# Cargo drone for sites without a road

**Who and why**
- We maintain pumps and radio masts on hillsides. Spare parts now go up on foot, half a day a trip.
- We want an electric multirotor cargo drone. We will build and repair it ourselves, 24 a year.

**Cargo**
- Carries 15 kg, in a closed container that comes off the craft.
- Takes a parcel of 500 x 450 x 300 mm.
- One person loads it at ground level, without lifting the craft.
- The craft weighs its cargo before take-off.

**Flight**
- 13 minutes in hover with full cargo.
- If one motor stops, it still lands under control.
- Level touchdown at 0.8 m/s with full cargo does no damage.
- The pilot's forward view tilts from 15° above level to 40° below.

**Size and mass**
- Flies from a pad 2.8 m square, blade tips included.
- Folds by hand, without tools, into a truck bay 2.1 m square.
- At most 50 kg without cargo, so that two people can lift it.

**Field use**
- Works in rain: IP43.
- Batteries change by hand, without tools.
- The motors can be stopped at the craft and by radio. No single fault may defeat that stop, or stop the craft in flight.
- Parts that take knocks can be replaced with hand tools.

**Cost**
- Aim: €30,000 a craft in parts and bought units.
- At most €8,000 of tooling for the whole programme.
- Processes and suppliers are open.

## Design

**What 15 kg asks of the craft**

I budget 36.4 kg for the craft with batteries and an empty case. An aluminium structure may bring that to about 42 kg, an estimate until one is weighed, so I size everything for 57 kg loaded. That is 559 N, or 93 N a rotor with six. Each rotor must reach 170 N, which gives 1,020 N in all, 1.8 times the weight.

The other loads are a touchdown at about 5 g, a hand's push on a folded arm, and the loss of one motor.

**Six rotors on a 2.8 m pad**

Four large rotors are the cheapest, but lose control when one stops. With six, the opposite rotor can be throttled back and four carry about 559 / 4 = 140 N each, within their 170 N. That keeps the craft level, though it may turn.

Eight rotors side by side would also fit and, at the same diameter, cut hover power by 13 % (1 − √(6/8)). They need a third more motors, controllers and folds, which strains the cost aim. Eight in coaxial pairs cost as much, and their lower rotors work in the upper ones' wake.

The propellers are 760 mm across. The side motors stand 810 mm from the centre, the other four 1,030 mm. The tips then span 2.38 m across and 2.48 m along, and the closest discs pass 84 mm apart. A regular hexagon of 1,030 mm would be 2.82 m wide. Front and side rotors on one side turn the same way. In this order the rotors' torques can still balance when a front or side motor stops, but not when a rear one does.

**Motors that need no gears**

A hover takes about 3.4 N m at 3,340 rpm. A 135 mm outrunner rated at 3.6 N m, 6.5 at peak, drives the propeller directly. That is only 6 % over the hover on an estimated mass, and with one motor out 140 N asks 5.1 N m: how long the windings bear either has to be worked out and tested. At 120 rpm/V, 4,500 rpm needs 37.5 V, so packs sagging to 48 V still leave room. Peak torque asks about 82 A of a 120 A controller.

I buy stator and magnets as a frameless set and make the tower, shaft and bell. Two 6902 bearings stand 25 mm apart in a turned tower, both seats cut in one chucking. The tower screws to two slit saddles on the arm, keyed to it so that the rotor stands upright. Printed pod shells carry air and lamps, not thrust.

**Arms: tube, fold and shake**

The arms are 6061 tube, 60.3 x 0.9 mm. At the outer clamp, 170 N x 660 mm is 112 N m; over a section modulus of 2,460 mm³ that is 46 MPa, against a yield of 240. Fatigue at the clamps' key holes, where sway stresses the tube most, is still to be worked out. Carbon would be lighter, but the 50 kg limit doesn't need it and the price does matter.

Each arm folds down about a 6 mm pin, 20 mm under its axis. Thrust closes the joint: 170 N x 505 mm is 86 N m, which the pin and the upper end faces carry over about 50 mm as 1.7 kN. A threaded sleeve locks the fold by hand. Plain bolts would be cheaper, but need a tool. The knuckles are 7075, because 100 N on a folded front pod puts about 3.6 kN on the pin. Friction washers are reckoned to hold 8 N m against an unlocked arm's 7.5, too little to be sure that it doesn't drop: larger washers or a firmer clamp are needed.

The side arms are estimated to sway at 40 to 57 Hz, and hover speed is 56 Hz. Each side controller, 115 g, therefore hangs on two lossy rubber mounts of 6.5 N/mm, which tune it to 53 Hz as a damper.

**A frame that joins arms and legs**

Two laser-cut 6061 plates, 1.52 mm thick, lie 70 mm apart. Clamps at radii of 266 and 366 mm hold each arm between them, and twelve riveted channel webs carry the shear. A welded frame would need a fixture and straightening.

Each leg has a polyurethane spring, fitted at 250 N and reaching 650 N after 16 mm. Four store 4 x 450 N x 0.016 m = 29 J. A touchdown at 0.8 m/s brings 18 J, and the weight adds about 9 J over the stroke. At 1 m/s, friction and leg flex have to take the rest. Printed tees and the skids are bolted on, so what hits stones can be changed.

**A case that slides in between the legs**

Hung from the belly, the cargo would block the batteries. I hang two rails on the legs, and leave 168 mm between the case's top pads and the belly. The case is 672 x 620 x 420 mm. Ramps on the rails and flared runners on the case let one person push it in along the ground, rear end first; two slam bolts lock it.

Each rail hangs on two 50 kg load cells. It is fixed to the front one and slides at the rear, so that spreading legs don't load the cells. The case stands 26 mm over the ground. A hard touchdown is estimated to use 20 of them.

The case's skin is 0.61 mm 5052 sheet, folded, bonded and riveted. A moulded case would spend the tooling money.

**Power, leads and the stop**

Hover takes 8.2 kW, or 158 A at 51.8 V. Two 22 Ah packs hold 2,279 Wh; 80 % of that lasts 13.3 minutes. One 12.4 kg pack would be awkward to push up under the belly, and two in parallel let either one hold the hover. Each is pushed up into a guided bay and caught by two slam catches.

Every arm has its own 100 A fuse; its peak is 3,063 W / 0.87 / 48 V = 73 A. The leads run inside the tubes, with a loose turn before the fold. Load-cell leads climb inside the legs, and the camera bar's leads hang in a bight.

The button on the dome and the radio receiver each open four lines: two that let the controllers run, and two that hold the packs' main outputs on. A controller runs on either run line.

A 1.2 N m geared servo tilts the three-camera bar from 20° up to 45° down.

**Skins for 24 craft a year**

Body and dome are vacuum-formed ASA, one simple tool each. Injection moulds would exceed the tooling limit. Fairings, the dome's posts, pod shells and the battery bay are sintered PA12, which needs no tools and lets bosses and guides grow in one piece.

**Build and repair order**

Webs, bay and power board go on the lower plate, then the arms with their folds, then the upper plate with its avionics. Body, camera bar, legs and rails follow, then pods, dome and case. Propellers go on last, after the motor tests. With the dome off, six screws free the power cover with the flight deck, and every plug on the board is in reach.

**Check against the brief**

- Cargo 15 kg: met on thrust, 1.8 times the loaded weight.
- Parcel: met for 500 x 450 x 300 mm; the rim opening is 644 x 592 mm, and the lid lies about 400 mm over the floor's ribs. A parcel of this size covers the floor's strap loops, so its straps go in first.
- One-person loading: to be tested. The push is estimated at 110 N, and a load more than 60 mm forward of the middle needs a hand under the front.
- Weighing: met by four cells.
- 13 minutes: 13.3 calculated, to be tested. An estimated mass and ageing packs can eat that 3 %, so larger packs have to be worked out.
- One motor out: missed in part. After a side motor stops, lift and torque can balance; after a front one, only with two rotors at their full 170 N, which leaves no margin. After a rear one the craft can stay level but lands turning. All to be tested. The cure is eight rotors side by side, each turning against its neighbours: at about 61 kg, with 2 kg guessed for each added arm, one out and its opposite idle, two carry 598 / 4 = 150 N each and four 75 N, which balances lift and torque. That mass also brings 29 J at touchdown, all that the springs store, so mass, springs, span, fold and price have to be worked out afresh.
- Touchdown at 0.8 m/s: 27 J against 29 J by calculation, a margin that 1 mm of set in the springs uses up. Stiffer springs and the legs' bending at 5 g must be worked out first; then to be tested.
- View: met, 20° up and 45° down against 15° and 40°.
- Pad: met, 2.38 x 2.48 m.
- Truck bay: met, about 1.8 x 1.9 m in 2.1 m square, with the blades turned across the arms. It is still a large object.
- 50 kg: met, 36.4 kg budgeted and about 42 kg estimated.
- IP43: rain to be tested. Belly and motor vents stay open; live parts are boxed, potted or coated. The 4 is missed, since a 1 mm wire passes the vents, the openings round the legs and the 2 mm gap under each spinning bell. The vents need finer screens, the legs soft boots and the bells a collar that leaves less than 1 mm, with cooling and free running tested.
- Battery change: met, no tools.
- Stop: by its layout, no single fault in the stop circuit defeats it or trips it in flight; to be tested. For other faults the target is missed: the flight controller, the power board and the power switch's enable line are not doubled. Each needs a twin that carries on alone, and every arm a feed from both boards. The stop's handset and its radio link are single as well, and when they fail all four lines stay closed: the flight controller must then stop the motors on an order through its own radios. At the craft the stop is missed too while rotors turn, as the dome's button lies inside their ring: a pull switch low on a leg, just above its strut, guarded against snags and worked with a hooked pole from outside the blade tips, must open the same four lines, each on a cable of its own, so that one torn or crushed cable neither stops the craft nor defeats the stop. None of the changes named in this list is drawn yet, and the craft can't be released without them.
- Replaceable parts: met in part; skids, tees and struts come off with hand tools. The case's corner guards, its kick plate and its runners' mouths are riveted and must be drilled out; screws have to replace those rivets. How their nuts are held and reached inside the case has to be worked out, and so has the kick plate's joint, which also carries the latches' pull.
- Cost and tooling: not costed; quotes for parts, tools and drilling jigs must be held against €30,000 a craft and €8,000 before release. Stock tube, folded sheet, printed parts and few forming tools serve them: two for the vacuum-formed skins and a spinning mandrel.

Another weak point is the side arms' sway. Their mounts must be confirmed on the first craft.

design.py (build123d, millimetres) builds the pieces and their assembly, and ends with product, the parts list, where each made piece names the folder of its shop programs. Its other words: bodies: what moves as one, the first standing still; joins: how the copies of a body hold; joints: a tree, each at 0 in the pose drawn; stops: copies that meet at the end of a range; cables: drawn only; order: each copy with the way it comes from, and how far; show: about six seconds of the product at work; carries: the load of its use; yearly: how many are made in a year; spec: the ratings, loads, sizes and flows of such a product; drives: what moves each axis; tools: tool points with their payload; balances: it walks, flies, swims or balances. Part 1 of 6:

FILE: design.py
"""Heavy-lift cargo hexacopter: six folding arms, a camera bar, and a slide-in case between the legs."""

from contextlib import contextmanager
from functools import cache
from math import atan, cos, degrees, hypot, pi, radians, sin, sqrt, tan

from build123d import *


# Levels are counted from 30 mm under the skids' axes; the pads under the skids stand the whole craft LIFT higher.
LIFT = 12  # with the thin glides under the case, this leaves it 26 mm for the struts' stroke and the legs' flex

TUBE_WALL = 0.9
SKIN_T, THIN_T, GUARD_T, PLATE_T, KEEPER_T, STOUT_T = 0.61, 0.91, 1.21, 1.52, 1.9, 2.28
PITCH = {3: 0.5, 4: 0.7, 5: 0.8, 6: 1.0, 8: 1.25}
CORE = {3: 2.5, 4: 3.3, 5: 4.2, 6: 5.0, 8: 6.8}
CLEAR = {3: 3.4, 4: 4.5, 5: 5.5, 6: 6.6, 8: 9.0}
RIVET_D, RIVET_HOLE = 3, 3.2
SPRING_PIN_D, SPRING_PIN_L, SPRING_PIN_WAY = 4, 40, 4.4  # a pin grips in metal, and passes through printed pieces

# Arms: name, azimuth, reach, radius of the fold, hand of the rotor (1: counterclockwise), heading of its blades.
# Three rotors turn each way; the front and the side rotor of one side have the same hand.
ARM_Z = 795
SIDE_REACH, LONG_REACH = 810, 1030
NEAR_FOLD, FAR_FOLD = 525, 745
FRONT_AZ, REAR_AZ = -60, 53
ARMS = [
    ("front right", FRONT_AZ, LONG_REACH, NEAR_FOLD, -1, -20),
    ("right", 0, SIDE_REACH, NEAR_FOLD, -1, 12),
    ("rear right", REAR_AZ, LONG_REACH, FAR_FOLD, 1, 0),
    ("rear left", 180 - REAR_AZ, LONG_REACH, FAR_FOLD, -1, 0),
    ("left", 180, SIDE_REACH, NEAR_FOLD, 1, -12),
    ("front left", 180 - FRONT_AZ, LONG_REACH, NEAR_FOLD, 1, 20),
]
ARM_D, ARM_SEAT = 60.325, 60.5
ARM_START = 258
CLAMP_W, CLAMP_H, CLAMP_T = 72, 70, 8
CLAMP_RADII, CLAMP_SCREW_X = (266, 366), ((30,), (20.5, 30))  # the inner and the outer clamp, and their screws into each plate
CLAMP_THREAD, KEY_HOLE = 8, 4.1  # a key screw's tip stands in a hole of the tube
COLLAR_D, COLLAR_L, COLLAR_RIVET = 63.5, 52, 32
COLLAR_RIVET_D, COLLAR_HOLE, COLLAR_GRIP = 5, 5.2, 2.85
COLLAR_START = CLAMP_RADII[1] + CLAMP_T / 2

# Arm fold, under the lock sleeve
PLUG_D, PLUG_L, PLUG_BORE, PLUG_BORE_R = 58.35, 42, 55.8, 3
PLUG_TAIL_BORE, PLUG_TAIL, PLUG_TAIL_TAPER = 56.5, 36, 4
PLUG_RIVET, PLUG_RIVET_D, PLUG_RIVET_HOLE, PLUG_GRIP = 52, 4, 4.1, 2.15
HEAD_L, HEAD_FLOOR, FORK_NOSE_D, PILOT_D = 16.5, 8, 62, 64.2
LOCK_THREAD, LOCK_PITCH, LOCK_THREAD_END = 64, 1.5, -4
CONE_START, CONE_END, CONE_D = 8, 13, 66
LOCK_RING, LOCK_GROOVE, LOCK_GROOVE_D, LOCK_RING_BORE = (64, 1.5), (13.5, 15.5), 64.2, 66.7
FOLD_DROP, FOLD_ANGLE = 20, 90
FOLD_PIN_D, FOLD_PIN_L, FOLD_PIN_PLAY, FOLD_PIN_HEAD, FOLD_PIN_THREAD = 6, 20, 0.03, (10, 4.5), (5, 9.5)  # shoulder screw ISO 7379
FRICTION_WASHER, DISC_SPRING = (14, 6.1, 1), (11, 5.3, 1.2)  # outside, bore, thickness
LUG_R, LUG_TOP, LUG_HEEL, HEEL_R = 7.5, 6.5, 10, 5
TONGUE_HALF, FORK_HALF, LUG_PLAY, SLOT_DEPTH, SLOT_TOP = 4, 11, 0.15, 12.2, 7.8
PIN_WAY_D, WINDOW_R, WINDOW_LOW, MILL_R, LINER_T = 14, 26, -5, 3.3, 2.5
SLEEVE_D, BEAD_D, SLEEVE_BACK, SLEEVE_FRONT, SLEEVE_TRAVEL = 69, 72, -17.5, 16.5, 31.5
SLEEVE_BEADS, BEAD_W, SLEEVE_BORE, LOCK_PLAY = (-13.5, 12.5), 5, 64.4, 0.15

# Pod, from the point where the motor's axis meets the arm's
POD_D, POD_H, POD_WALL = 162, 76, 1.2
NECK_X, NECK_W, CUFF_X, CUFF_D = -95, 72, -143, 65
CUFF_BOLT_X, CUFF_BOLT_Z, CUFF_BOLT_Y = -120, 22, 31
POD_SCREW_AZ, POD_SCREW_Z = (50, 125, 235, 310), 29
LAMP_D, LAMP_L, LAMP_X = 46, 10, 72
VENT_TOP, VENT_ROWS, VENT_SLOT, VENT_POSTS = 59, (43, 49, 55), 3.2, 16
GUARD_POST_D, GUARD_POST_END, GUARD_RING_R = 17, -83, 42
TUBE_END, SHAFT_WAY_D = 25, 20
SADDLE_TOP, SADDLE_W, SADDLE_SLIT, PINCH_X, PINCH_EARS = 33, 66, 2.6, 39, (-7, 9)
ALTIMETER_X, ALTIMETER_LOW, ALTIMETER_MOUNT = -180, -48, (48, 22)
ALTIMETER, ALTIMETER_EAR, ALTIMETER_SCREW, ALTIMETER_WAY_D = (32, 18, 14), 1.5, 20.2, 8
MOTOR_SCREW_X, MOTOR_SCREW_Y, SADDLE_THREAD = 19, 25, 9
MOTOR_PLATE_TOP = SADDLE_TOP + PLATE_T
ESC_X, ESC_W, ESC_H, ESC_SCREW_X = (28, 64), 84, 34, 35
ESC_LEAD_Y, ESC_POWER_Z, ESC_SIGNAL_Z, ESC_PHASE_X, ESC_SOCKET = 14, -25, -17, 47.5, 6  # its sockets, and their depth

# Motor
BEARING_D, SHAFT_D, BEARING_W, BEARING_RING_D = 28, 15, 7, 19.2  # 6902
SPACER_L, CAP_UNDER = 18, 114.5
UPPER_BEARING = CAP_UNDER - SPACER_L - BEARING_W
LOWER_BEARING = UPPER_BEARING - SPACER_L - BEARING_W
TOWER_FLANGE_D, TOWER_FLANGE_T, TOWER_D, TOWER_SEAT_D, TOWER_LIP = 72, 3, 34, 32, 2
CIRCLIP_GROOVE_D, CIRCLIP_GROOVE_W, CIRCLIP_T = 29.4, 1.3, 1.2  # DIN 472, 28 bore
STATOR_D, STATOR_Z, STATOR_STACK, STATOR_HUB, STATOR_TEETH = 135, 82, 9, 16, 24
MAGNET_BORE, MAGNET_D, MAGNET_H = 136.2, 143.5, 11
DRUM_D, DRUM_LOW, DRUM_TOP, DRUM_SEAT, DRUM_BORE = 146, 61, 111, 143.6, 143.2
CAP_TOP, CAP_SPIGOT, CAP_RECESS_D, BOSS_D, BOSS_TOP = 117, 107, 139, 42, 126
CAP_WINDOWS, CAP_WINDOW_R, CAP_SPOKE = 6, (28, 67), 9
CAP_NOTCHES, CAP_NOTCH_R, CAP_NOTCH_D, CAP_NOTCH_DEEP = 12, 77, 12.7, 3
SHAFT_HEAD_D, SHAFT_HEAD_H, SHAFT_SINK, SPIGOT_D, SPIGOT_L = 20, 2, 2.3, 10, 7
END_WASHER_T, END_WASHER_BORE = 2, 8.4

# Propeller: two blades, 30 x 10.5 in. Rows: radius, chord, pitch angle, thickness, rise, sweep
PROP_HUB_D, PROP_HUB_H, PROP_CIRCLE = 40, 16, 30  # propeller standard: flat hub, 10 mm bore, four M4 on a circle of 30
BLADE = [(6, 28, 0, 14, 0, 0), (19, 28, 1, 14, 0, 0), (32, 28, 3, 15, 0, 0), (58, 46, 24, 13, 8, -1), (92, 80, 25, 10, 15, -6), (126, 96, 19, 8, 20, -10),
         (180, 84, 13, 6.5, 33, -7), (250, 65, 10, 5, 51, -3), (320, 47, 7.5, 3.6, 69, 0), (360, 36, 7, 2.8, 79, 0), (380, 12, 6.5, 1.8, 83, -8)]
ROOT_BOLT_R, ROOT_BOLT_D, ROOT_BOLT_TOP = 52, 8, 24  # the head on each blade's root
YOKE_D, YOKE_T, YOKE_STEP_D, YOKE_STEP, YOKE_BOSS = 76, 3, 73.4, 1.5, (38, 5)
YOKE_POST_D, YOKE_POST_L, YOKE_POST_AT = 6, 26, (20, 23)
YOKE_Z = BOSS_TOP + PROP_HUB_H + YOKE_BOSS[1]
YOKE_WINDOW_D, YOKE_WINDOW_R = 14, 27.5
SPINNER_H, SPINNER_T, SPINNER_TIP, SPINNER_WAIST = 44, 0.76, 5, (28, 25)

# Centre frame
LOWER_TOP, UPPER_UNDER = ARM_Z - CLAMP_H / 2, ARM_Z + CLAMP_H / 2
LOWER_UNDER, UPPER_TOP = LOWER_TOP - PLATE_T, UPPER_UNDER + PLATE_T
TONGUE_ROOT, HUB_R, PLATE_RING_R, SPOKE_W, BRIDGE_W = 360, 170, 256, 46, 92
WEB_FLANGE, WEB_RIVET_IN, WEB_RIVET_PITCH = 12, 6.5, 45
WEB_R, WEB_L, WEB_HOLE_D, WEB_HOLES = 296, 200, 38, (-68, -23, 23, 68)
SPOKE_WEB_R, SPOKE_WEB_L, SPOKE_POST_R, SPOKE_OFF = 201, 110, 210, 14
POST_D, POST_THREAD = 7.938, 11
LEG_POST_FOOT, LEG_POST_D, LEG_POST_SPIGOT = (28, 3), (17, 11), (10, 1.2)
BAY_SIDE_SCREW, BAY_END_SCREW, DRIVER_WAY_D = (137, 80), 158, 7
BELLY_POST_R, BELLY_POST_AZ = 268, (20, 75, 105, 160, 200, 340)
BOARD_D, BOARD_T, BOARD_HOLE_R, BOARD_HOLE_AZ, BOARD_LIFT = 160, 2.4, 74, 42, 10
BRANCH_R, BRANCH_PITCH, SIGNAL_R, STOP_R, SWITCH_R = 64, 11, 45, 48.75, 33.75
PACK_AZ, BUS_AZ, STOP_AZ, SWITCH_AZ = (26, 154), -90, (13, 141), -30
INLET_X, INLET_Y = 9.25, 17
TERMINAL_ROWS, TERMINAL_PITCH, TERMINAL_HOLE = 6, 2.54, 1.475  # as plated, within 0.05, for press-fit pins 1.13 square
POWER_BOX_R, POWER_BOX_WALL, POWER_BOSS = 84, 1.2, (9, 12)
ACCESS_D, COVER_D, COVER_SCREW_R, COVER_SPIGOT, COVER_RIM, BALL_CUP = 164, 188, 89, 3, 8, (11, 2.3)
STOP_WAYS, SWITCH_WAY, BUS_WAY = ((66, 14), (-62, 31)), (64, -22), (5, -66)
ARM_WAY_D, ARM_WAY_Z, ARM_WAY_R, ARM_WAY_T = 25, 805, 82.5, 3  # an XT90 plug passes
ARM_LEAD_D, ARM_LEAD_Z, PACK_LEAD_D, PACK_LEAD_Z, PACK_SIGNAL_Z = 6.5, 803, 10, 821, 788
SIGNAL_D, SIGNAL_Z, SMALL_LEAD_D, LEAD_PLAY = 4, 811, 3, 0.4
DOME_POST_R, DOME_POST_AZ, DOME_POST_D = 248, (0, REAR_AZ, 180 - REAR_AZ, 180), 15
DECK_L, DECK_BALL = 100, 40
UPPER_WAYS_D, UPPER_WAYS = 12, ((108, -14), (-108, -14))
DAMPER_D, DAMPER_H = 12, 8
BALL_D, BALL_H, BALL_NECK = 14, 12, 7

# Avionics: size and place on the upper plate
UNITS = {
    "Vision computer": ((110, 56, 40), [(0, -124)]),
    "RTK receiver": ((70, 45, 18), [(0, 126)]),
    "Radio": ((60, 42, 18), [(122, 47), (-122, 47)]),
    "Converter 12 V": ((56, 36, 20), [(120, -46)]),
    "Converter 5 V": ((56, 36, 20), [(-120, -46)]),
    "Stop receiver": ((54, 34, 16), [(-90, 88)]),
}
CONTROLLER = (96, 50, 26)
UNIT_SCREW_IN, SOCKET_PITCH, SOCKET_DEPTH = 8, 13, 4

# Batteries
PACK, PACK_GAP, PACK_R, PACK_LOW, PACK_TRAVEL = (120, 237, 116), 15, 8, 619, 140
PACK_X, PACK_TOP = (PACK[0] + PACK_GAP) / 2, PACK_LOW + PACK[2]
PACK_SOCKET, PLUG_X, PLUG_Y, PLUG_SCREW, PLUG_COLLAR, PLUG_PLAY = (46, 18, 14), 37, 106.5, 29, 6, 1
POLE_D, POLE_L, POLE_PITCH, PACK_KEY = 8, 11, 24, (6, 3)
PACK_PAD, PACK_PAD_ROOM, PACK_PAD_AT = (20, 12, 5), 3.5, (115, 107)
BAY_PLAY, BAY_WALL, BAY_FLARE, BAY_MOUTH, BAY_BAR, BAY_LUG_T, FLOOR_D = 0.5, 2, 3, 7, 12, 4, 394
CATCH, CATCH_ROOF, CATCH_SCREW, CATCH_PAD_T = (38, 34, 17), 2, (14, 12), 4
CATCH_BOLT, CATCH_THROW, CATCH_LEAD, CATCH_GUIDE = (16, 13), 9, 7, 22

# Body: ellipses of revolution (radius, height, level of the centre)
SHELL, DOME = (382, 371, 860), (390, 208, 790)
SHELL_WALL, BELLY_Z, BELLY_FILLET, FLANGE_R, SHELL_TOP = 1.4, 614, 10, 250, 832
DOME_WALL, DOME_LOW, DOME_FLAT_R = 1.4, 835, 34
NOTCH_W, NOTCH_LOW, CHEEK_NOTCH_LOW = 78, 742, 755  # below the outer clamps, so that their screws come out
NOSE_NOTCH_W, NOSE_NOTCH_LOW = 56, 735
BOOT, BOOT_R, BOOT_LEAN, BOOT_WINDOW, BOOT_ARCH_D = (79, 90, 10), 358, 12, (17, 72), 62
CHINE_Z, CHINE_AZ, CHINE_TAPER = 708, 52, (4.5, 40)
LEG_WAY, LEG_WAY_R = [(208, 184), (220, 210), (258, 211), (307, 186), (315, 151), (272, 146), (244, 176)], 10
RING_D, RING_BORE = 566, 400
SKIN_GAP, BOND = 0.25, 0.1
HATCH, HATCH_Y, HATCH_LAP, HATCH_T = (170, 138), -200, 26, 1.4
HATCH_GAP, TAPE_T, TAPE_IN, WELL_NUT_D, DOUBLER_D, DOUBLER_T = 1, 1.5, (17, 24), 8, 100, 3
HATCH_SCREWS = [(x, y) for y in (-291, -109) for x in (-113, 113)]
BROW, BROW_Y, BROW_H = (186, 134), -180, 3.6
CREASE, CREASE_R, CREASE_H = ((166, -250), (104, -350)), 14, 1.2
STAY_AZ, STAY_SCREW_Z, STAY_W, STAY_BOSS = (-46, -134), 848, 14, (10, 10)
CAP_PORT, WHIP_PORT, ARMING_PORT, SWITCH_PORT = (127, 0), (214, 120), (-220, -275), (221, -275)
SOCKET_PORTS = ((190, -287), (251, -262))
PORT_D, WHIP_TOP = 12, 1340
MAST_D, MAST_WALL, MAST_TOP, FOOT_BLOCK, FOOT_SCREW, KNOB_Z = 17.462, 1.2, 1078, (48, 26, 34), 17, 21
KNOB_L = 16
DISC_D, DISC_Z, DISC_UP, DISC_DOWN, DISC_WALL = 170, 1103, 38, 38, 1.3
ANTENNA_SEAT, COMPASS, COMPASS_Y, COMPASS_SEAT = -15, (24, 16, 7), 40, -23

# Nose: shields are half width, top and bottom
NOSE_Y, NOSE_RECESS, NOSE_WALL, NOSE_LENS_Z = -395, 7, 1.6, 762
NOSE_FACE, NOSE_ROOT, NOSE_ROOT_Y = (85, 825, 698), (122, 831, 668), -318
BEZEL, BEZEL_RINGS = (77, 819, 708), (((70, 813, 715), (62, 806, 723), 7), ((55, 801, 728), (51, 798, 732), 4))
BEZEL_SCREWS = ((-58, 795), (58, 795), (0, 712))
CHIN, CHIN_Y, CHIN_Z, CHIN_EYE_X, CHIN_SCREW_Z = (92, 38), -347, 662, 26, 648
EYE_D, EYE_L = 21, 12
CHEEK_X, CHEEK_Y, CHEEK_Z, CHEEK_BLOCK, CHEEK_T, CHEEK_SCREW_Z = 229, -336, 739, (40, 34), 2.8, (742, 771)
CHEEK_RIM, CHEEK_BOLT_AZ, CHEEK_BOLT_Z, CHEEK_BOSS = 14, 7.1, 797, (12, 4)
LENS_D, LENS_RING_D, LENS_LEDGE = 54, 74, 3
CAMERA_BODY, CAMERA_BARREL_D, CAMERA_SCREW = (44, 44, 34), 30, 15

# Camera bar, from its tilt axis
TILT_Y, TILT_Z, TILT_RANGE = -350, 560, (-20, 45)
BOX_HALF_DEPTH, BOX_LOW, BOX_WALL, FACE_T = 45, -51, 1.4, 2.4
CENTRE_BOX, SIDE_BOX, SIDE_BOX_X = (102, 57), (96, 46), 105.5
BOX_SCREW_IN, BOX_FOOT_X, BOX_WAY_D = 7, 20, 12
TILT_YOKE_IN, HORN_D, HORN_SCREW, SERVO_SCREW = 52.2, 18, 5.5, (7, -24)
TILT_MOUNTS = [(x, y) for x in (-36, 36) for y in (-266, -218)]
CAMERA_WAYS_D, CAMERA_WAYS = 20, ((-80, -214), (80, -214))
APRON_DROP, HOOD_D, HOOD_H = 46, 88, 42
HOOD_VENTS, HOOD_VENT_W, HOOD_VENT_ROWS = 6, 20, ((-11, 3), (-23.5, 3.5), (-35, 5))  # level and height of each row

# Landing gear; lengths run up the leg from the skid's axis
SKID_X, SKID_Z, SKID_D, SKID_L, LEG_Y = 467, 30, 47.625, 1140, 420
LEG_LEAN, LEG_SPLAY = 15, 20
LEG_D, LEG_SEAT, SHIN_D, SHIN_SEAT = 34.925, 35.1, 31.75, 31.9
SHIN, LEG_TUBE, LEG_SLEEVE, LEG_SLEEVE_D = (33, 200), (165, 785), (141, 246), 42
STRUT_STROKE, STRUT_PIN, PISTON_D, PISTON_TOP, PISTON_SPIGOT = 16, 226, 32.7, 236, (29.7, 12)
STRUT_SPRING, STRUT_SPRING_FREE, SEAT_TOP, HANGER_PIN, SOCKET_PIN = (30, 10, 62), 72, 341, 334, 768
BLOCK, BLOCK_COLLAR, BLOCK_SIZE, BLOCK_COLLAR_D = (656, 720), 632, (42, 39), 38.5
BLOCK_BOLT, BLOCK_RIVET, LUG_AT, LUG_OUT, LUG_W, LUG_H = 700, 668, 675, 36, 10, 22
LEG_WAYS, LEG_WAY_D = (415, 738), 8
SOCKET_PLUG_D, SOCKET_PLUG_L, SOCKET_BORE, SOCKET_FLOOR, SOCKET_THREAD = 33, 32, 30.5, 4, 10
TIE_W, TIE_FLANGE, TIE_END = 18, 8, 8
TEE_D, TEE_L, TEE_BLOCK, TEE_TOP, TEE_BOLT, SKID_BOLT_GRIP = 55, 56, 42, 70, 55, 53
SKID_PAD = (30, 48, 10)
FERRULE_D, FERRULE_L, FERRULE_END, FERRULE_BORE = 54, 72, 8, 46.5

# Case: an octagon along y
CASE_HALF, CASE_LOW, CASE_TOP, CASE_CHAMFER = 336, 20, 440, 48
CASE_DEPTH = 620
TUB_TOP, LID_LOW, RIM_FLANGE, END_FLANGE = 364, 367.4, 14, 12
GASKET_W, GASKET_T, GASKET_IN = 6, 5, 4
GUARD_FACE, GUARD_FLANGE, GUARD_LEG, GUARD_LONG_LEG, GUARD_RIVET_IN, GUARD_END_R = 22, 18, 24, 52, 9, 7
BAND_LOW, RIM_CORNER_LOW, KICK_TOP = 341, 312, 81
LONG_X, SHORT_X, LONG_PIVOT, SHORT_PIVOT, BASE_PIVOT = 236, 152, 204, 298, 136
LONG_LATCH, SHORT_LATCH = (36, 100, 183), (24, 58, 80)  # width, length of the lever, pivot to ledge
LONG_RIVETS, SHORT_RIVETS = (12, 31, 62), (12, 32)
LATCH_PIVOT_OUT, LATCH_SWING, LEDGE_OUT = 7.2, 60, 11
FRAME_HALF, FRAME_STRIP, FRAME_TOP_LOW, FRAME_BASE_TOP = 200, 30, 301, 130
STRAP_WIDTH, KEEPER_W, KEEPER_H, KEEPER_RIVET, LID_STRAP_RIVET = 34, 24, 24, 16, 418
LONG_KEEPER_H, LONG_KEEPER_RIVETS, LONG_KEEPER_R = 30, (10, 22), 10
VALVE_X, VALVE_D = 192, 11
HINGE_OUT, HINGE_RIVET, LID_ANGLE = 5, (14, 18), 100
RIB_W, RIB_FLANGE, CORD_Y, CORD_Z, CORD_HOLE, CORD_LOW = 38, 10, 40, (330, 384), (-9, 4), 154
HANDLE_Y, HANDLE_Z, HANDLE_RIVET = 235, 268, (16, 14)
HANDLE_DOUBLER = (90, 56)
FLOOR_RIB, FLOOR_RIB_Y, LOOP_X, LOOP_RIVET = (26, 13, 9), 130, 210, 20  # top, height, flange
EDGE_STRIP_W, TOP_STRIP_W = 20, 9
PAD_X, FOOT_X, PAD_Y = 187, 248, 270
CASE_FOOT, FOOT_BEVEL = (64, 30, 6), 4

# Cargo rails and load cells, behind the legs
RAIL_Z, RUNNER, RUNNER_ENDS, RAIL_SIDE, RAIL_WALL, RAIL_L = 352.5, (20.637, 17.462, 1.5), (-275, 230), 15.875, 1.2, 430
RUNNER_Z = RAIL_Z + RAIL_SIDE / 2 + 0.05 + RUNNER[2] - RUNNER[0] / 2  # its upper flange rides on the rail
RAIL_X, LOCK_X, LOCK_Y, LOCK_PIN_D, LOCK_HOLE, LOCK_SLOT, RAIL_ACCESS_D = 349, 347.6, -150, 6, 6.3, (13, 7.5), 8.5
BOLT_THROW, BOLT_TIP, BOLT_BEVEL, BOLT_RIVET, BOLT_Z = 8, 9, 35, (13, -17), RUNNER_Z - RUNNER[0] / 2
LOCK_SENSOR, SENSOR_NOSE, SENSOR_HOLE, SENSOR_GAP, SENSOR_Z = (20, 10, 6), (8, 14), 8.2, 0.4, 350
SENSOR_Y = LOCK_Y - (LOCK_SLOT[1] + SENSOR_NOSE[0]) / 2 - SENSOR_GAP
RUNNER_RIVETS, RUNNER_HOOK_END = (-240, -120, 0, 110, 218), -100
RAMP_L, RAMP_RISE, RAMP_SHANK, RAMP_TAPER, RAMP_LEAD = 40, 10, 34, 5, (12, 3)
MOUTH_L, MOUTH_FLARE, MOUTH_W, MOUTH_WALL, MOUTH_RIVETS = 60, 22, 15, 3, ((12, -4), (12, 4), (46, -4), (46, 7))
SLIDER_L, SLIDER_TONGUE, SLIDER_GRIP, SLIDER_SLOT, SLIDER_FLOAT, RAIL_PLAY = 27, 8, 5, 8.6, 6, 0.3
CELL_Y, CELL_SIZE, CELL_LIVE, CELL_FIXED = 225, (12.7, 80, 12.7), (190, 205), (245, 260)
HANGER_T, HANGER_AT, HANGER_D, CELL_STOP_GAP = 9, (328, 378), 41, (1.4, 0.6)  # the jaws' gaps: under the cell, and over it
CELL_LEDGE, LEDGE_PLAY = (10, 6, 8), 0.25  # along the cell, across it, and thick at its root; the cell's room between the ledges
HANGER_ROOT = ((297, 16), (308, -24))  # the tongue's upper and lower corner in the ring: y, and height over the rail
CASE_TRAVEL = 1500

UP, DOWN = (0, 0, 1), (0, 0, -1)
ON = (Align.CENTER, Align.CENTER, Align.MIN)
UNDER = (Align.CENTER, Align.CENTER, Align.MAX)
CUT = Mode.SUBTRACT
SIDES = (1, -1)


# ---------------------------------------------------------------- sketches and features


def at(point, way=UP, x_way=None):
    """A place whose z points the given way."""
    return Plane(origin=point, z_dir=way, x_dir=x_way).location


def polar(r, azimuth):
    return r * cos(radians(azimuth)), r * sin(radians(azimuth))


def outline(corners, plane=Plane.XY):
    """A face through corners (u, v), or (u, v, radius) where they are rounded."""
    turn = sum(a[0] * b[1] - a[1] * b[0] for a, b in zip(corners, corners[1:] + corners[:1]))
    with BuildSketch(plane) as face:
        Polygon(*[c[:2] for c in (corners if turn > 0 else corners[::-1])], align=None)
        for u, v, radius in [c for c in corners if len(c) > 2]:
            fillet(face.vertices().sort_by_distance((u, v, 0))[0], radius)
    return face.sketch


def turned(corners):
    """A solid of revolution about z through corners (radius, z)."""
    with BuildPart() as piece:
        revolve(outline(corners, Plane.XZ), Axis.Z)
    return piece.part


def ring(outer, bore, low, high, edge=0.0):
    """A plain ring about z with its four edges chamfered."""
    a, b, c = bore / 2, outer / 2, edge
    if not c:
        return turned([(a, low), (b, low), (b, high), (a, high)])
    return turned([(a + c, low), (b - c, low), (b, low + c), (b, high - c), (b - c, high), (a + c, high), (a, high - c), (a, low + c)])


def holes(places, d, depth):
    """Cuts a hole down from each place."""
    with Locations(*places):
        Cylinder(d / 2, depth, align=UNDER, mode=CUT)


def tapped(places, size, length):
    """Cuts a blind thread down from each place; its core goes three pitches deeper."""
    holes(places, size, length)
    holes(places, CORE[size], length + 3 * PITCH[size])


def through(points, d):
    """Cuts holes along z through a flat piece."""
    holes([Pos(x, y, 10) for x, y in points], d, 20)


def keyed_socket(place, width, height, depth):
    """Cuts a socket down from this place; one cut corner lets its plug in one way only."""
    w, h, key = width / 2, height / 2, min(width, height) / 3
    extrude(place * outline([(-w, -h), (w, -h), (w, h - key), (w - key, h), (-w, h)]), -depth, mode=CUT)


def across(y, z, side=1):
    """A place 100 out along x, looking away from the point (0, y, z)."""
    return at((100 * side, y, z), (side, 0, 0))


def shifted(corners, gaps):
    """The corners of a chain of sides, each side moved to its left by its gap; the chain closes if it has as many gaps as corners."""
    points, closed = [Vector(*c[:2]) for c in corners], len(gaps) == len(corners)
    lefts = [Vector(0, 0, 1).cross(b - a).normalized() for a, b in zip(points, points[1:] + points[:1])]
    out = []
    for k, p in enumerate(points):
        i, j = ((k - 1) % len(points), k) if closed else (max(k - 1, 0), min(k, len(gaps) - 1))
        m, n, det = lefts[i], lefts[j], lefts[i].cross(lefts[j]).Z
        step = n * gaps[j] if abs(det) < 1e-9 else Vector(gaps[i] * n.Y - gaps[j] * m.Y, gaps[j] * m.X - gaps[i] * n.X) / det
        out.append((p.X + step.X, p.Y + step.Y))
    return out


def bent(path, t, plane=Plane.XY):
    """The section of a bent sheet: one face follows the path, the metal lies to its left, and bends have an inside radius of one thickness."""
    other = shifted(path, [t] * (len(path) - 1))
    left = [Vector(*b).sub(Vector(*a)).cross(Vector(*c).sub(Vector(*b))).Z > 0 for a, b, c in zip(path, path[1:], path[2:])]
    near = [path[0], *[(*p, 2 * t if turn else t) for p, turn in zip(path[1:], left)], path[-1]]
    far = [other[0], *[(*p, t if turn else 2 * t) for p, turn in zip(other[1:], left)], other[-1]]
    return outline(near + far[::-1], plane)


def flanged(corners, flanges, t):
    """A sheet on z = 0 with outside corners in counterclockwise order; flanges gives for each side None, or its height and what is trimmed off its ends."""
    base = shifted(corners, [2 * t if f else 0 for f in flanges])
    with BuildPart() as piece:
        extrude(outline(base), t)
        for a, b, flange in zip(base, base[1:] + base[:1], flanges):
            if flange:
                height, first, last = flange
                side = Vector(*b) - Vector(*a)
                way = side.normalized()
                plane = Plane(Vector(*b) - way * last, x_dir=way.cross(Vector(UP)), z_dir=-way)
                extrude(bent([(-t, 0), (2 * t, 0), (2 * t, height)], t, plane), side.length - first - last)
    return piece.part


def tube(d, length, wall=TUBE_WALL):
    return ring(d, d - 2 * wall, 0, length)


def female(size, start, end):
    return {"male": False, "d": size, "pitch": PITCH[size], "from": list(start), "to": list(end)}


# ---------------------------------------------------------------- standard parts

BUTTON_HEADS = {3: (5.7, 1.65), 4: (7.6, 2.2), 5: (9.5, 2.75), 6: (10.5, 3.3), 8: (14, 4.4)}
NUTS = {"ISO10511 M4": (4, 7, 3.2, 5), "ISO7040 M5": (5, 8, 4.7, 6.2), "ISO4035 M12x1": (12, 18, 6, 6)}


def shank(d, length):
    return [(0, -length), (0.39 * d, -length), (d / 2, 0.12 * d - length), (d / 2, 0)]


def make_button_screw(d, length):
    head, high = BUTTON_HEADS[d]
    with BuildPart() as piece:
        add(turned([*shank(d, length), (head / 2, 0), (head / 2, 0.15 * high), (0.45 * head, 0.4 * high), (0.21 * head, high), (0, high)]))
        with BuildSketch(Plane.XY.offset(high)):
            RegularPolygon(0.31 * d, 6, major_radius=False)
        extrude(amount=-0.55 * high, mode=CUT)
    return piece.part


def make_cap_screw(d, length):
    head = 1.5 * d + 1
    with BuildPart() as piece:
        add(turned([*shank(d, length), (head / 2, 0), (head / 2, 0.9 * d), (0.45 * head, d), (0, d)]))
        with BuildSketch(Plane.XY.offset(d)):
            RegularPolygon(0.38 * d, 6, major_radius=False)
        extrude(amount=-0.55 * d, mode=CUT)
    return piece.part


def make_tapping_screw(d, length):
    return turned([(0, -length), (0.1 * d, -length), (d / 2, 0.8 * d - length), (d / 2, 0), (0.95 * d, 0), (0.95 * d, 0.48 * d), (0.62 * d, 0.83 * d), (0, 0.83 * d)])


def make_nut(name):
    d, flats, hexagon, high = NUTS[name]
    with BuildPart() as piece:
        with BuildSketch():
            RegularPolygon(flats / 2, 6, major_radius=False)
        extrude(amount=hexagon)
        Cylinder(0.45 * flats, high, align=ON)
        holes([Pos(0, 0, high)], d, high)
    return piece.part


def make_rivet(grip, d=RIVET_D):
    r, high = d / 2, 0.6 * d
    dome = [(0, high), (0.37 * d, 0.89 * high), (0.7 * d, high / 2), (0.875 * d, 0), (r, 0)]
    return turned(dome + [(x, -grip - z) for x, z in dome[::-1]])


def make_stud():
    return turned([*shank(4, 20), (0, 0)])


def make_insert(size):
    return ring(size + 1, size, -6, 0)


def make_spring_pin():
    return ring(SPRING_PIN_D, SPRING_PIN_D - 1.6, -SPRING_PIN_L / 2, SPRING_PIN_L / 2, 0.3)


def make_fold_pin():
    """A shoulder screw that slips through the lugs and leaves no hoop stress in them; it is set in barrier grease."""
    r, (head, high), (thread, length) = (FOLD_PIN_D - FOLD_PIN_PLAY) / 2, FOLD_PIN_HEAD, FOLD_PIN_THREAD
    tip = [(u, v - FOLD_PIN_L) for u, v in shank(thread, length)]
    with BuildPart() as piece:
        add(turned([*tip, (r, -FOLD_PIN_L), (r, 0), (head / 2, 0), (head / 2, high - 0.5), (head / 2 - 0.5, high), (0, high)]))
        with BuildSketch(Plane.XY.offset(high)):
            RegularPolygon(1.5, 6, major_radius=False)
        extrude(amount=-2.5, mode=CUT)
    return piece.part


def make_friction_washer():
    return ring(*FRICTION_WASHER[:2], 0, FRICTION_WASHER[2])


def make_disc_spring():
    return ring(*DISC_SPRING[:2], 0, DISC_SPRING[2])


def make_lock_ring():
    with BuildPart() as piece:
        Torus(sum(LOCK_RING) / 2, LOCK_RING[1] / 2)
    return piece.part


def make_inner_ring():
    return ring(BEARING_RING_D, SHAFT_D, 0, BEARING_W)


def make_outer_ring():
    r, w = BEARING_D / 2, BEARING_W
    return turned([(r - 2, 0), (r, 0), (r, w), (r - 2, w), (r - 2, w - 0.3), (BEARING_RING_D / 2 + 0.05, w - 0.3), (BEARING_RING_D / 2 + 0.05, 0.3), (r - 2, 0.3)])


def make_circlip():
    with BuildPart() as piece:
        add(ring(CIRCLIP_GROOVE_D, BEARING_D - 3.4, -CIRCLIP_T, 0))
        with Locations((BEARING_D / 2, 0, 0)):
            Box(8, 5, 4, mode=CUT)
    return piece.part


def make_damper():
    """Rubber bobbin mount: a stud above z = 0, a tapped hole below."""
    with BuildPart() as piece:
        Cylinder(DAMPER_D / 2, DAMPER_H, align=UNDER)
        Cylinder(2, 8, align=ON)
        holes([at((0, 0, -DAMPER_H), DOWN)], 4, 5.5)
    return piece.part


def make_damping_ball():
    """Hollow, with a neck and a lip at each end, for two plates that lie under z = 0 and over its height."""
    r, neck, low, high = BALL_D / 2, BALL_NECK / 2, -PLATE_T, BALL_H + PLATE_T
    outside = [(neck + 1.2, low - 1.5), (neck + 1.2, low), (neck, low), (neck, 0), (neck + 1.5, 0), (r + 0.5, BALL_H / 2, 8), (neck + 1.5, BALL_H), (neck, BALL_H), (neck, high), (neck + 1.2, high), (neck + 1.2, high + 1.5)]
    return turned([*outside, (neck - 1.5, high + 1.5), (neck - 1.5, BALL_H - 1), (r - 1.2, BALL_H / 2), (neck - 1.5, 1), (neck - 1.5, low - 1.5)])


# ---------------------------------------------------------------- arms: z runs outward along the arm, y is up


def clamp_sketch():
    with BuildSketch() as face:
        RectangleRounded(CLAMP_W, CLAMP_H, 1.5)
    return face.sketch


def arm_clamp(screws):
    """Bonded on the tube, and keyed to it by a screw from each side."""
    with BuildPart() as piece:
        extrude(clamp_sketch(), CLAMP_T / 2, both=True)
        Cylinder(ARM_SEAT / 2, CLAMP_T, mode=CUT)
        chamfer([e for e in piece.edges().filter_by(GeomType.CIRCLE) if e.radius > 20], 0.4)
        tapped(clamp_holes(screws), 4, CLAMP_THREAD)
        holes(sideways(CLAMP_W / 2), 4, CLAMP_THREAD)
    return piece.part


def make_inner_clamp():
    return arm_clamp(CLAMP_SCREW_X[0])


def make_root_clamp():
    return arm_clamp(CLAMP_SCREW_X[1])


def clamp_holes(screws):
    return [at((s * x, y * CLAMP_H / 2, 0), (0, y, 0)) for x in screws for s in SIDES for y in SIDES]


def sideways(half, z=0):
    """A place on each side of a tube, looking out along x."""
    return [at((s * half, 0, z), (s, 0, 0)) for s in SIDES]


SADDLE_KEY, SADDLE_PINCH = at((0, -CLAMP_W / 2, 0), (0, -1, 0)), at((PINCH_X, PINCH_EARS[0], 0), (0, -1, 0))
SADDLE_EARS = PINCH_X + 4.5


def saddle_sketch():
    r, (low, high) = SADDLE_W / 2, PINCH_EARS
    with BuildSketch() as face:
        Circle(r)
        Rectangle(SADDLE_W, SADDLE_TOP, align=(Align.CENTER, Align.MIN))
        Rectangle(10, CLAMP_W / 2, align=(Align.CENTER, Align.MAX))
        add(outline([(0, low), (SADDLE_EARS, low), (SADDLE_EARS, high), (0, high)]))
        fillet([v for v in face.vertices() if abs(hypot(v.X, v.Y) - r) < 0.01 and v.Y < -1 or abs(v.X - r) + abs(v.Y - high) < 0.01], MILL_R)
    return face.sketch


def make_saddle():
    """A slit collar: one screw from below draws it shut, another keys it to the tube and so sets the motor upright."""
    with BuildPart() as piece:
        extrude(saddle_sketch(), CLAMP_T / 2, both=True)
        Cylinder(ARM_SEAT / 2, CLAMP_T, mode=CUT)
        chamfer([e for e in piece.edges().filter_by(GeomType.CIRCLE) if abs(e.radius - ARM_SEAT / 2) < 0.01], 0.4)
        Box(SADDLE_EARS, SADDLE_SLIT, CLAMP_T, align=(Align.MIN, Align.CENTER, Align.CENTER), mode=CUT)
        tapped(saddle_holes(), 4, SADDLE_THREAD)
        holes([SADDLE_KEY], 4, CLAMP_THREAD)
        holes([SADDLE_PINCH], CLEAR[4], -PINCH_EARS[0])
        holes([SADDLE_PINCH], 4, PINCH_EARS[1] - PINCH_EARS[0])
    return piece.part


def saddle_holes():
    return [at((x * MOTOR_SCREW_Y, SADDLE_TOP, 0), (0, 1, 0)) for x in SIDES]


def stub_holes(fold, collar):
    """Level and diameter of the cross holes, drilled in one jig, that clock the clamps and the fork."""
    return [(r - ARM_START, KEY_HOLE) for r in CLAMP_RADII] + [(fold - PLUG_RIVET - ARM_START, PLUG_RIVET_HOLE)] + [(COLLAR_START + COLLAR_RIVET - ARM_START, COLLAR_HOLE)] * collar


def stub_tube(fold, collar):
    with BuildPart() as piece:
        add(tube(ARM_D, fold - HEAD_L - ARM_START))
        for z, d in stub_holes(fold, collar):
            holes([across(0, z)], d, 200)
    return piece.part


def make_front_stub_tube():
    return stub_tube(NEAR_FOLD, False)


def make_side_stub_tube():
    return stub_tube(NEAR_FOLD, True)


def make_rear_stub_tube():
    return stub_tube(FAR_FOLD, True)


def outer_holes(span, altimeter):
    """Place and diameter of the holes, drilled in one jig, for the tongue's rivets, the cuff's bolts, the saddles' keys, the way to the shaft's screw and an altimeter's lead."""
    r, motor = ARM_D / 2, span - HEAD_L
    return ([(p, PLUG_RIVET_HOLE) for p in sideways(r, PLUG_RIVET - HEAD_L)]
            + [(Pos(0, y * CUFF_BOLT_Z) * p, 5) for p in sideways(r, motor + CUFF_BOLT_X) for y in SIDES]
            + [(at((0, -r, motor + s * MOTOR_SCREW_X), (0, -1, 0)), KEY_HOLE) for s in SIDES]
            + [(at((0, s * r, motor), (0, s, 0)), SHAFT_WAY_D) for s in SIDES]
            + [(at((0, -r, motor + ALTIMETER_X), (0, -1, 0)), ALTIMETER_WAY_D)] * altimeter)


def outer_tube(span, altimeter=False):
    """From the knuckle's head through both saddles of the motor, which stands span from the fold."""
    with BuildPart() as piece:
        add(tube(ARM_D, span + TUBE_END - HEAD_L))
        for place, d in outer_holes(span, altimeter):
            holes([place], d, 20)
    return piece.part


def make_outer_tube():
    return outer_tube(SIDE_REACH - NEAR_FOLD)


def make_front_outer_tube():
    return outer_tube(LONG_REACH - NEAR_FOLD)


def make_rear_outer_tube():
    return outer_tube(LONG_REACH - FAR_FOLD, True)


def make_root_collar():
    with BuildPart() as piece:
        add(ring(COLLAR_D, ARM_SEAT, 0, COLLAR_L, 0.6))
        holes([across(0, COLLAR_RIVET)], COLLAR_HOLE, 200)
    return piece.part


FORK_HEAD = [(FORK_NOSE_D / 2, LUG_R), (FORK_NOSE_D / 2, LOCK_THREAD_END + 1), (LOCK_THREAD / 2, LOCK_THREAD_END), (LOCK_THREAD / 2, -HEAD_L)]
TONGUE_HEAD = [(PILOT_D / 2, LUG_R), (PILOT_D / 2, -CONE_START), (CONE_D / 2, -CONE_END), (CONE_D / 2, -LOCK_GROOVE[0]), (LOCK_GROOVE_D / 2, -LOCK_GROOVE[0]),
               (LOCK_GROOVE_D / 2, -LOCK_GROOVE[1]), (CONE_D / 2, -LOCK_GROOVE[1]), (CONE_D / 2, -HEAD_L)]
LUG_TOUCH = polar(LUG_R, 225 - degrees(atan(sqrt(2 * LUG_HEEL**2 - LUG_R**2) / LUG_R)))


def knuckle_blank(head):
    """The turned form: a hollow plug, whose tail is as thin as the tube and whose bore is rounded behind the lugs' heels, a head, and stock for the lugs beyond the joint's face at z = 0."""
    plug, bore, end = PLUG_D / 2, PLUG_BORE / 2, -HEAD_L - PLUG_L
    tail = [(PLUG_TAIL_BORE / 2, end), (PLUG_TAIL_BORE / 2, end + PLUG_TAIL), (bore, end + PLUG_TAIL + PLUG_TAIL_TAPER)]
    return turned([(0, -HEAD_FLOOR), (0, LUG_R), *head, (plug, -HEAD_L), (plug, end + 1), (plug - 0.5, end), *tail, (bore, -HEAD_FLOOR, PLUG_BORE_R)])


def lug_sketch():
    """The lug as seen along the pin: round, flat on top, with a heel that runs back to the rim."""
    with BuildSketch(Plane.YZ) as face:
        with Locations((-FOLD_DROP, 0)):
            Circle(LUG_R)
            add(outline([(-LUG_HEEL - 3, -LUG_HEEL - 3), (0, -LUG_HEEL - 3), (0, 0), LUG_TOUCH, (-LUG_HEEL, -LUG_HEEL, HEEL_R)]))
        with Locations((LUG_TOP - FOLD_DROP, 0)):
            Rectangle(10, 30, align=(Align.MIN, Align.CENTER), mode=CUT)
    return face.sketch


def knuckle_window(inset=0.0):
    with BuildSketch() as face:
        Circle(WINDOW_R - inset)
        with Locations((0, WINDOW_LOW + inset)):
            Rectangle(80, 40, align=(Align.CENTER, Align.MAX), mode=CUT)
        fillet(face.vertices(), 2 * MILL_R - inset)
    return face.sketch


def make_fold_liner():
    """Lines a knuckle's window with rounded edges, over which the wires bend when the arm folds."""
    with BuildPart() as piece:
        extrude(knuckle_window(BOND), -HEAD_FLOOR)
        extrude(knuckle_window(LINER_T), -HEAD_FLOOR, mode=CUT)
        fillet([e for face in piece.faces().filter_by(Axis.Z) for e in face.inner_wires()[0].edges()], LINER_T - 0.7)
    return piece.part


def knuckle_slot(low, high):
    """The room for the other knuckle's lug between two values of x; it is so deep that no heel lands on the lock thread at the stop."""
    top = SLOT_TOP + MILL_R - FOLD_DROP
    return outline([(low, -45), (high, -45), (high, top, MILL_R), (low, top, MILL_R)])


# A washer lies each side of the tongue, and the pin's nut draws the fork onto them with 2.5 kN. Their friction, 8 N m, holds an unlocked arm (7.5 N m at most) wherever it is let go.
FORK_GAP = TONGUE_HALF + FRICTION_WASHER[2]
FORK_LUGS = [(FORK_GAP, FORK_HALF), (-FORK_HALF, -FORK_GAP)]
FORK_SLOTS = [(-FORK_GAP, FORK_GAP)]
TONGUE_LUGS = [(-TONGUE_HALF, TONGUE_HALF)]
TONGUE_SLOTS = [(TONGUE_HALF, FORK_HALF + LUG_PLAY), (-FORK_HALF - LUG_PLAY, -TONGUE_HALF)]


def knuckle(head, lugs, slots):
    with BuildPart() as piece:
        extrude(outline([(40, 0), (-FOLD_DROP, 0), (-FOLD_DROP - 18, -18), (-40, -70), (40, -70)], Plane.YZ), 40, both=True)
        for low, high in lugs:
            extrude(Pos(low, 0, 0) * lug_sketch(), high - low, dir=(1, 0, 0))
        add(knuckle_blank(head), mode=Mode.INTERSECT)
        extrude(knuckle_window(), -HEAD_FLOOR - 1, mode=CUT)
        for low, high in slots:
            extrude(knuckle_slot(low, high), SLOT_DEPTH, both=True, mode=CUT)
        holes([across(-FOLD_DROP, 0, side) for side in SIDES], PIN_WAY_D, 100 - FORK_HALF)
        holes([across(-FOLD_DROP, 0)], FOLD_PIN_D, 200)
        holes([across(0, -PLUG_RIVET)], PLUG_RIVET_HOLE, 200)
    return piece.part


def make_fork_knuckle():
    return knuckle(FORK_HEAD, FORK_LUGS, FORK_SLOTS)


def make_tongue_knuckle():
    return knuckle(TONGUE_HEAD, TONGUE_LUGS, TONGUE_SLOTS)


def make_lock_sleeve():
    """Runs on the fork's greased thread and bridges the fold; it wedges on the tongue's cone, and its mouth squeezes the O-ring in the tongue's groove, whose drag keeps it from shaking loose."""
    r, bead, half, bore = SLEEVE_D / 2, BEAD_D / 2, BEAD_W / 2, SLEEVE_BORE / 2
    beads = [c for z in SLEEVE_BEADS for c in ((r, z - half), (bead, z - half), (bead, z + half), (r, z + half))]
    mouth = CONE_START + (CONE_END - CONE_START) * (SLEEVE_BORE - PILOT_D) / (CONE_D - PILOT_D)
    seat = LOCK_RING_BORE / 2
    inside = [(seat + 0.35, SLEEVE_FRONT), (seat, SLEEVE_FRONT - 1), (seat, CONE_END), (CONE_D / 2, CONE_END), (bore, mouth), (bore, LOCK_THREAD_END), (LOCK_THREAD / 2, LOCK_THREAD_END), (LOCK_THREAD / 2, SLEEVE_BACK)]
    return turned([(r, SLEEVE_BACK), *beads, (r, SLEEVE_FRONT), *inside])

# ---------------------------------------------------------------- pods: z is the motor's axis, the arm comes from -x


def pod_screws(z):
    return [at((*polar(POD_D / 2, a), z), (*polar(1, a), 0)) for a in POD_SCREW_AZ]


def cuff_bolts(side):
    return [at((CUFF_BOLT_X, side * CUFF_BOLT_Y, z * CUFF_BOLT_Z), (0, side, 0)) for z in SIDES]


def make_pod_shell():
    with BuildPart() as piece:
        Cylinder(POD_D / 2, POD_H)
        with BuildSketch(Plane.YZ.offset(NECK_X)):
            RectangleRounded(NECK_W, NECK_W, 9)
        extrude(amount=40)
        with Locations(at((NECK_X, 0, 0), (-1, 0, 0))):
            Cylinder(CUFF_D / 2, NECK_X - CUFF_X, align=ON)
        with BuildSketch(Plane.XZ):
            with Locations(*[(CUFF_BOLT_X, z * CUFF_BOLT_Z) for z in SIDES]):
                SlotOverall(32, 19)
        extrude(amount=CUFF_BOLT_Y + 2, both=True)
        with BuildSketch(Plane.XZ):
            with Locations((CUFF_BOLT_X - 11, 0)):
                RectangleRounded(20, 14, 2)
        extrude(amount=CUFF_BOLT_Y + 3.5, both=True)
        Cylinder(POD_D / 2 - POD_WALL, POD_H, mode=CUT)
        with BuildSketch(Plane.YZ.offset(NECK_X + 2)):
            RectangleRounded(NECK_W - 3, NECK_W - 3, 7.5)
        extrude(amount=40, mode=CUT)
        holes([at((CUFF_X, 0, 0), (-1, 0, 0))], ARM_SEAT + 0.2, 60)
        for side in SIDES:
            holes([p * Pos(0, 0, 3) for p in cuff_bolts(side)], 13, 3)
        holes(cuff_bolts(1), CLEAR[4], 2 * CUFF_BOLT_Y)
        lamp = at((LAMP_X + LAMP_L, 0, 0), (1, 0, 0))
        with Locations(lamp):
            Cylinder(LAMP_D / 2 + 1.7, LAMP_L + 1.4, align=UNDER)
        holes([lamp], LAMP_D + 0.4, LAMP_L)
        holes([lamp], 30, 20)
        holes([p * Pos(0, 0, 1) for z in SIDES for p in pod_screws(z * POD_SCREW_Z)], 2.5, 4)
    return piece.part


POD_INSIDE = POD_D - 2 * POD_WALL - 0.4


def pod_tabs(side):
    """Four tabs that lie inside the shell and take its screws."""
    with BuildPart() as piece:
        with BuildSketch(Plane.XY.offset(side * (POD_H / 2 - 1))):
            with Locations(*[Rot(0, 0, a) * Pos(POD_INSIDE / 2, 0) for a in POD_SCREW_AZ]):
                Rectangle(18, 8)
            Circle(POD_INSIDE / 2, mode=Mode.INTERSECT)
        extrude(amount=-side * 12)
        holes(pod_screws(side * POD_SCREW_Z), 1.7, 10)
    return piece.part


def make_vent_ring():
    """Hoops on posts: the motor's cooling air leaves between them."""
    r, low, wall = DRUM_D / 2, POD_H / 2, 1.4
    levels = [z + s * VENT_SLOT / 2 for z in VENT_ROWS for s in (-1, 1)] + [VENT_TOP]
    with BuildPart() as piece:
        add(turned([(r - wall, low - wall), (POD_INSIDE / 2, low - wall), (POD_INSIDE / 2, low), (r, low), (r, levels[0]), (r - wall, levels[0])]))
        with PolarLocations(r - wall / 2, VENT_POSTS, 180 / VENT_POSTS):
            with Locations((0, 0, low)):
                Box(wall - 0.2, 4, VENT_TOP - low - 1, align=ON)
        for under, top in zip(levels[1::2], levels[2::2]):
            add(ring(DRUM_D, DRUM_D - 2 * wall, under, top))
        add(pod_tabs(1))
    return piece.part


def make_pod_guard():
    """The air inlet under the pod: a ring on four spokes, and a post on four struts."""
    low, r = -POD_H / 2, POD_INSIDE / 2
    spokes = [Rot(0, 0, a) for a in POD_SCREW_AZ]
    with BuildPart() as piece:
        with BuildSketch(Plane.XY.offset(low)):
            with Locations(*spokes):
                Rectangle(r - 2, 6, align=(Align.MIN, Align.CENTER))
            Circle(GUARD_RING_R + 3)
            Circle(GUARD_RING_R - 3, mode=CUT)
        extrude(amount=5.5)
        with BuildSketch(Plane.XY.offset(low)):
            Circle(r)
            Circle(r - 9, mode=CUT)
            with Locations(*spokes):
                Rectangle(GUARD_RING_R, 6, align=(Align.MIN, Align.CENTER))
        extrude(amount=2.4)
        add(turned([(0, GUARD_POST_END), (GUARD_POST_D / 2, GUARD_POST_END), (GUARD_POST_D / 2, low + 2.4), (GUARD_POST_D / 2 - 1.5, low + 2.4), (GUARD_POST_D / 2 - 1.5, GUARD_POST_END + 2), (0, GUARD_POST_END + 2)]))
        strut = [(GUARD_RING_R + 2, low + 1), (GUARD_RING_R - 4, low - 18, 22), (7.5, low - 37), (7.5, low - 32), (GUARD_RING_R - 7.5, low - 15.5, 18), (GUARD_RING_R - 2, low + 1)]
        for a in range(0, 360, 90):
            extrude(Rot(0, 0, a) * outline(strut, Plane.XZ), 2.5, both=True)
        add(pod_tabs(-1))
    return piece.part


def make_lamp():
    return turned([(0, 0), (LAMP_D / 2, 0), (LAMP_D / 2, LAMP_L - 1), (LAMP_D / 2 - 2, LAMP_L + 0.5), (0, LAMP_L + 0.5)])


ALTIMETER_SCREWS = [at((s * ALTIMETER_SCREW, 0, ALTIMETER_LOW), DOWN) for s in SIDES]


def make_altimeter_mount():
    """Bonded under a rear arm, where the beam passes behind the case and the skids; its spigot finds the tube's hole and guards the lead."""
    with BuildPart() as piece:
        with BuildSketch(Plane.XY.offset(ALTIMETER_LOW)):
            RectangleRounded(*ALTIMETER_MOUNT, 4)
        extrude(amount=-ALTIMETER_LOW)
        Cylinder(ARM_D / 2 + BOND, 100, rotation=(0, 90, 0), mode=CUT)
        with Locations((0, 0, -ARM_D / 2)):
            Cylinder(ALTIMETER_WAY_D / 2 - 0.2, 5)
        with Locations((0, 0, ALTIMETER_LOW)):
            Box(ALTIMETER[0] + 0.6, ALTIMETER[1] + 0.6, ALTIMETER[2] + 1, align=ON, mode=CUT)
        holes([Pos()], ALTIMETER_WAY_D - 3, -ALTIMETER_LOW)
        holes(ALTIMETER_SCREWS, 1.7, 9)
    return piece.part


def make_ground_sensor():
    """It looks down; its flange lies under z = 0."""
    with BuildPart() as piece:
        Box(*ALTIMETER, align=ON)
        with BuildSketch():
            RectangleRounded(*ALTIMETER_MOUNT, 4)
        extrude(amount=-ALTIMETER_EAR)
        holes([at((s * 7.5, 0, -ALTIMETER_EAR), DOWN) for s in SIDES], 11, 1)
        through([(s * ALTIMETER_SCREW, 0) for s in SIDES], 2.5)
    return piece.part


TOWER_SCREWS = [(x * MOTOR_SCREW_X, y * MOTOR_SCREW_Y) for x in SIDES for y in SIDES]
ESC_SCREWS = [(ESC_SCREW_X, y * MOTOR_SCREW_Y) for y in SIDES]


def make_motor_plate():
    """Lies between the saddles and the tower, and carries the controller beyond the tube's end."""
    back, front, half = -MOTOR_SCREW_X - 8, ESC_SCREW_X + 6, SADDLE_W / 2
    with BuildPart() as piece:
        extrude(outline([(back, -half, 6), (front, -half, 6), (front, half, 6), (back, half, 6)]), PLATE_T)
        through(TOWER_SCREWS + ESC_SCREWS, CLEAR[4])
        through([(0, 0)], 30)
    return piece.part


def make_motor_controller():
    """The arm's leads plug into the face toward the tube, the stator's into the top, and the lamp's into the outer face."""
    with BuildPart() as piece:
        with Locations((sum(ESC_X) / 2, 0, 0)):
            Box(ESC_X[1] - ESC_X[0], ESC_W, ESC_H, align=UNDER)
        fillet(piece.edges().filter_by(Axis.Z), 3)
        with Locations((sum(ESC_X) / 2, 0, -ESC_H)):
            with GridLocations(1, 9, 1, 9):
                Box(ESC_X[1] - ESC_X[0] - 4, 2, 10, align=UNDER)
        holes([Pos(x, y) for x, y in ESC_SCREWS], 4, 9)
        keyed_socket(at((ESC_X[0], 0, ESC_POWER_Z), (-1, 0, 0), (0, 1, 0)), 2 * ESC_LEAD_Y + 12, 9, ESC_SOCKET)
        for s in SIDES:
            keyed_socket(at((ESC_X[0], s * ESC_LEAD_Y, ESC_SIGNAL_Z), (-1, 0, 0), (0, 1, 0)), 10, 5, ESC_SOCKET)
        keyed_socket(Pos(ESC_PHASE_X, 0), 8, 24, ESC_SOCKET)
        keyed_socket(at((ESC_X[1], 0, ESC_POWER_Z), (1, 0, 0), (0, 1, 0)), 8, 5, ESC_SOCKET)
    return piece.part


TOWER_TOP = UPPER_BEARING + BEARING_W + TOWER_LIP
STATOR_SEAT = STATOR_Z - STATOR_HUB / 2


def make_bearing_tower():
    low, flange, r, groove = MOTOR_PLATE_TOP, MOTOR_PLATE_TOP + TOWER_FLANGE_T, BEARING_D / 2, LOWER_BEARING - CIRCLIP_GROOVE_W
    with BuildPart() as piece:
        add(turned([(r + 1, low), (TOWER_FLANGE_D / 2, low), (TOWER_FLANGE_D / 2, flange), (TOWER_D / 2, flange, 2), (TOWER_D / 2, STATOR_SEAT), (TOWER_SEAT_D / 2, STATOR_SEAT),
                    (TOWER_SEAT_D / 2, TOWER_TOP - 0.5), (TOWER_SEAT_D / 2 - 0.5, TOWER_TOP), (r - 1.5, TOWER_TOP), (r - 1.5, TOWER_TOP - TOWER_LIP), (r, TOWER_TOP - TOWER_LIP),
                    (r, LOWER_BEARING), (CIRCLIP_GROOVE_D / 2, LOWER_BEARING), (CIRCLIP_GROOVE_D / 2, groove), (r, groove), (r, groove - 3), (r + 1, groove - 5)]))
        holes([Pos(x, y, flange) for x, y in TOWER_SCREWS], CLEAR[4], TOWER_FLANGE_T)
    return piece.part


def make_inner_spacer():
    return ring(18.5, SHAFT_D + 0.1, 0, SPACER_L)


def make_outer_spacer():
    return ring(BEARING_D - 0.1, BEARING_D - 3, 0, SPACER_L)


def make_end_washer():
    return ring(18.5, END_WASHER_BORE, 0, END_WASHER_T)


SHAFT_LOW, SHAFT_TOP, SHAFT_THREAD = LOWER_BEARING + 0.4, BOSS_TOP + SPIGOT_L, 14
SHAFT_SEAT = BOSS_TOP - SHAFT_SINK  # the head lies below the propeller's flat seat


def make_motor_shaft():
    r, head = SHAFT_D / 2, SHAFT_SEAT + SHAFT_HEAD_H
    return turned([(4, SHAFT_LOW), (r - 0.5, SHAFT_LOW), (r, SHAFT_LOW + 0.5), (r, SHAFT_SEAT), (SHAFT_HEAD_D / 2, SHAFT_SEAT), (SHAFT_HEAD_D / 2, head), (SPIGOT_D / 2, head),
                   (SPIGOT_D / 2, SHAFT_TOP - 0.5), (SPIGOT_D / 2 - 0.5, SHAFT_TOP), (CORE[8] / 2, SHAFT_TOP), (CORE[8] / 2, SHAFT_LOW + SHAFT_THREAD), (4, SHAFT_LOW + SHAFT_THREAD)])
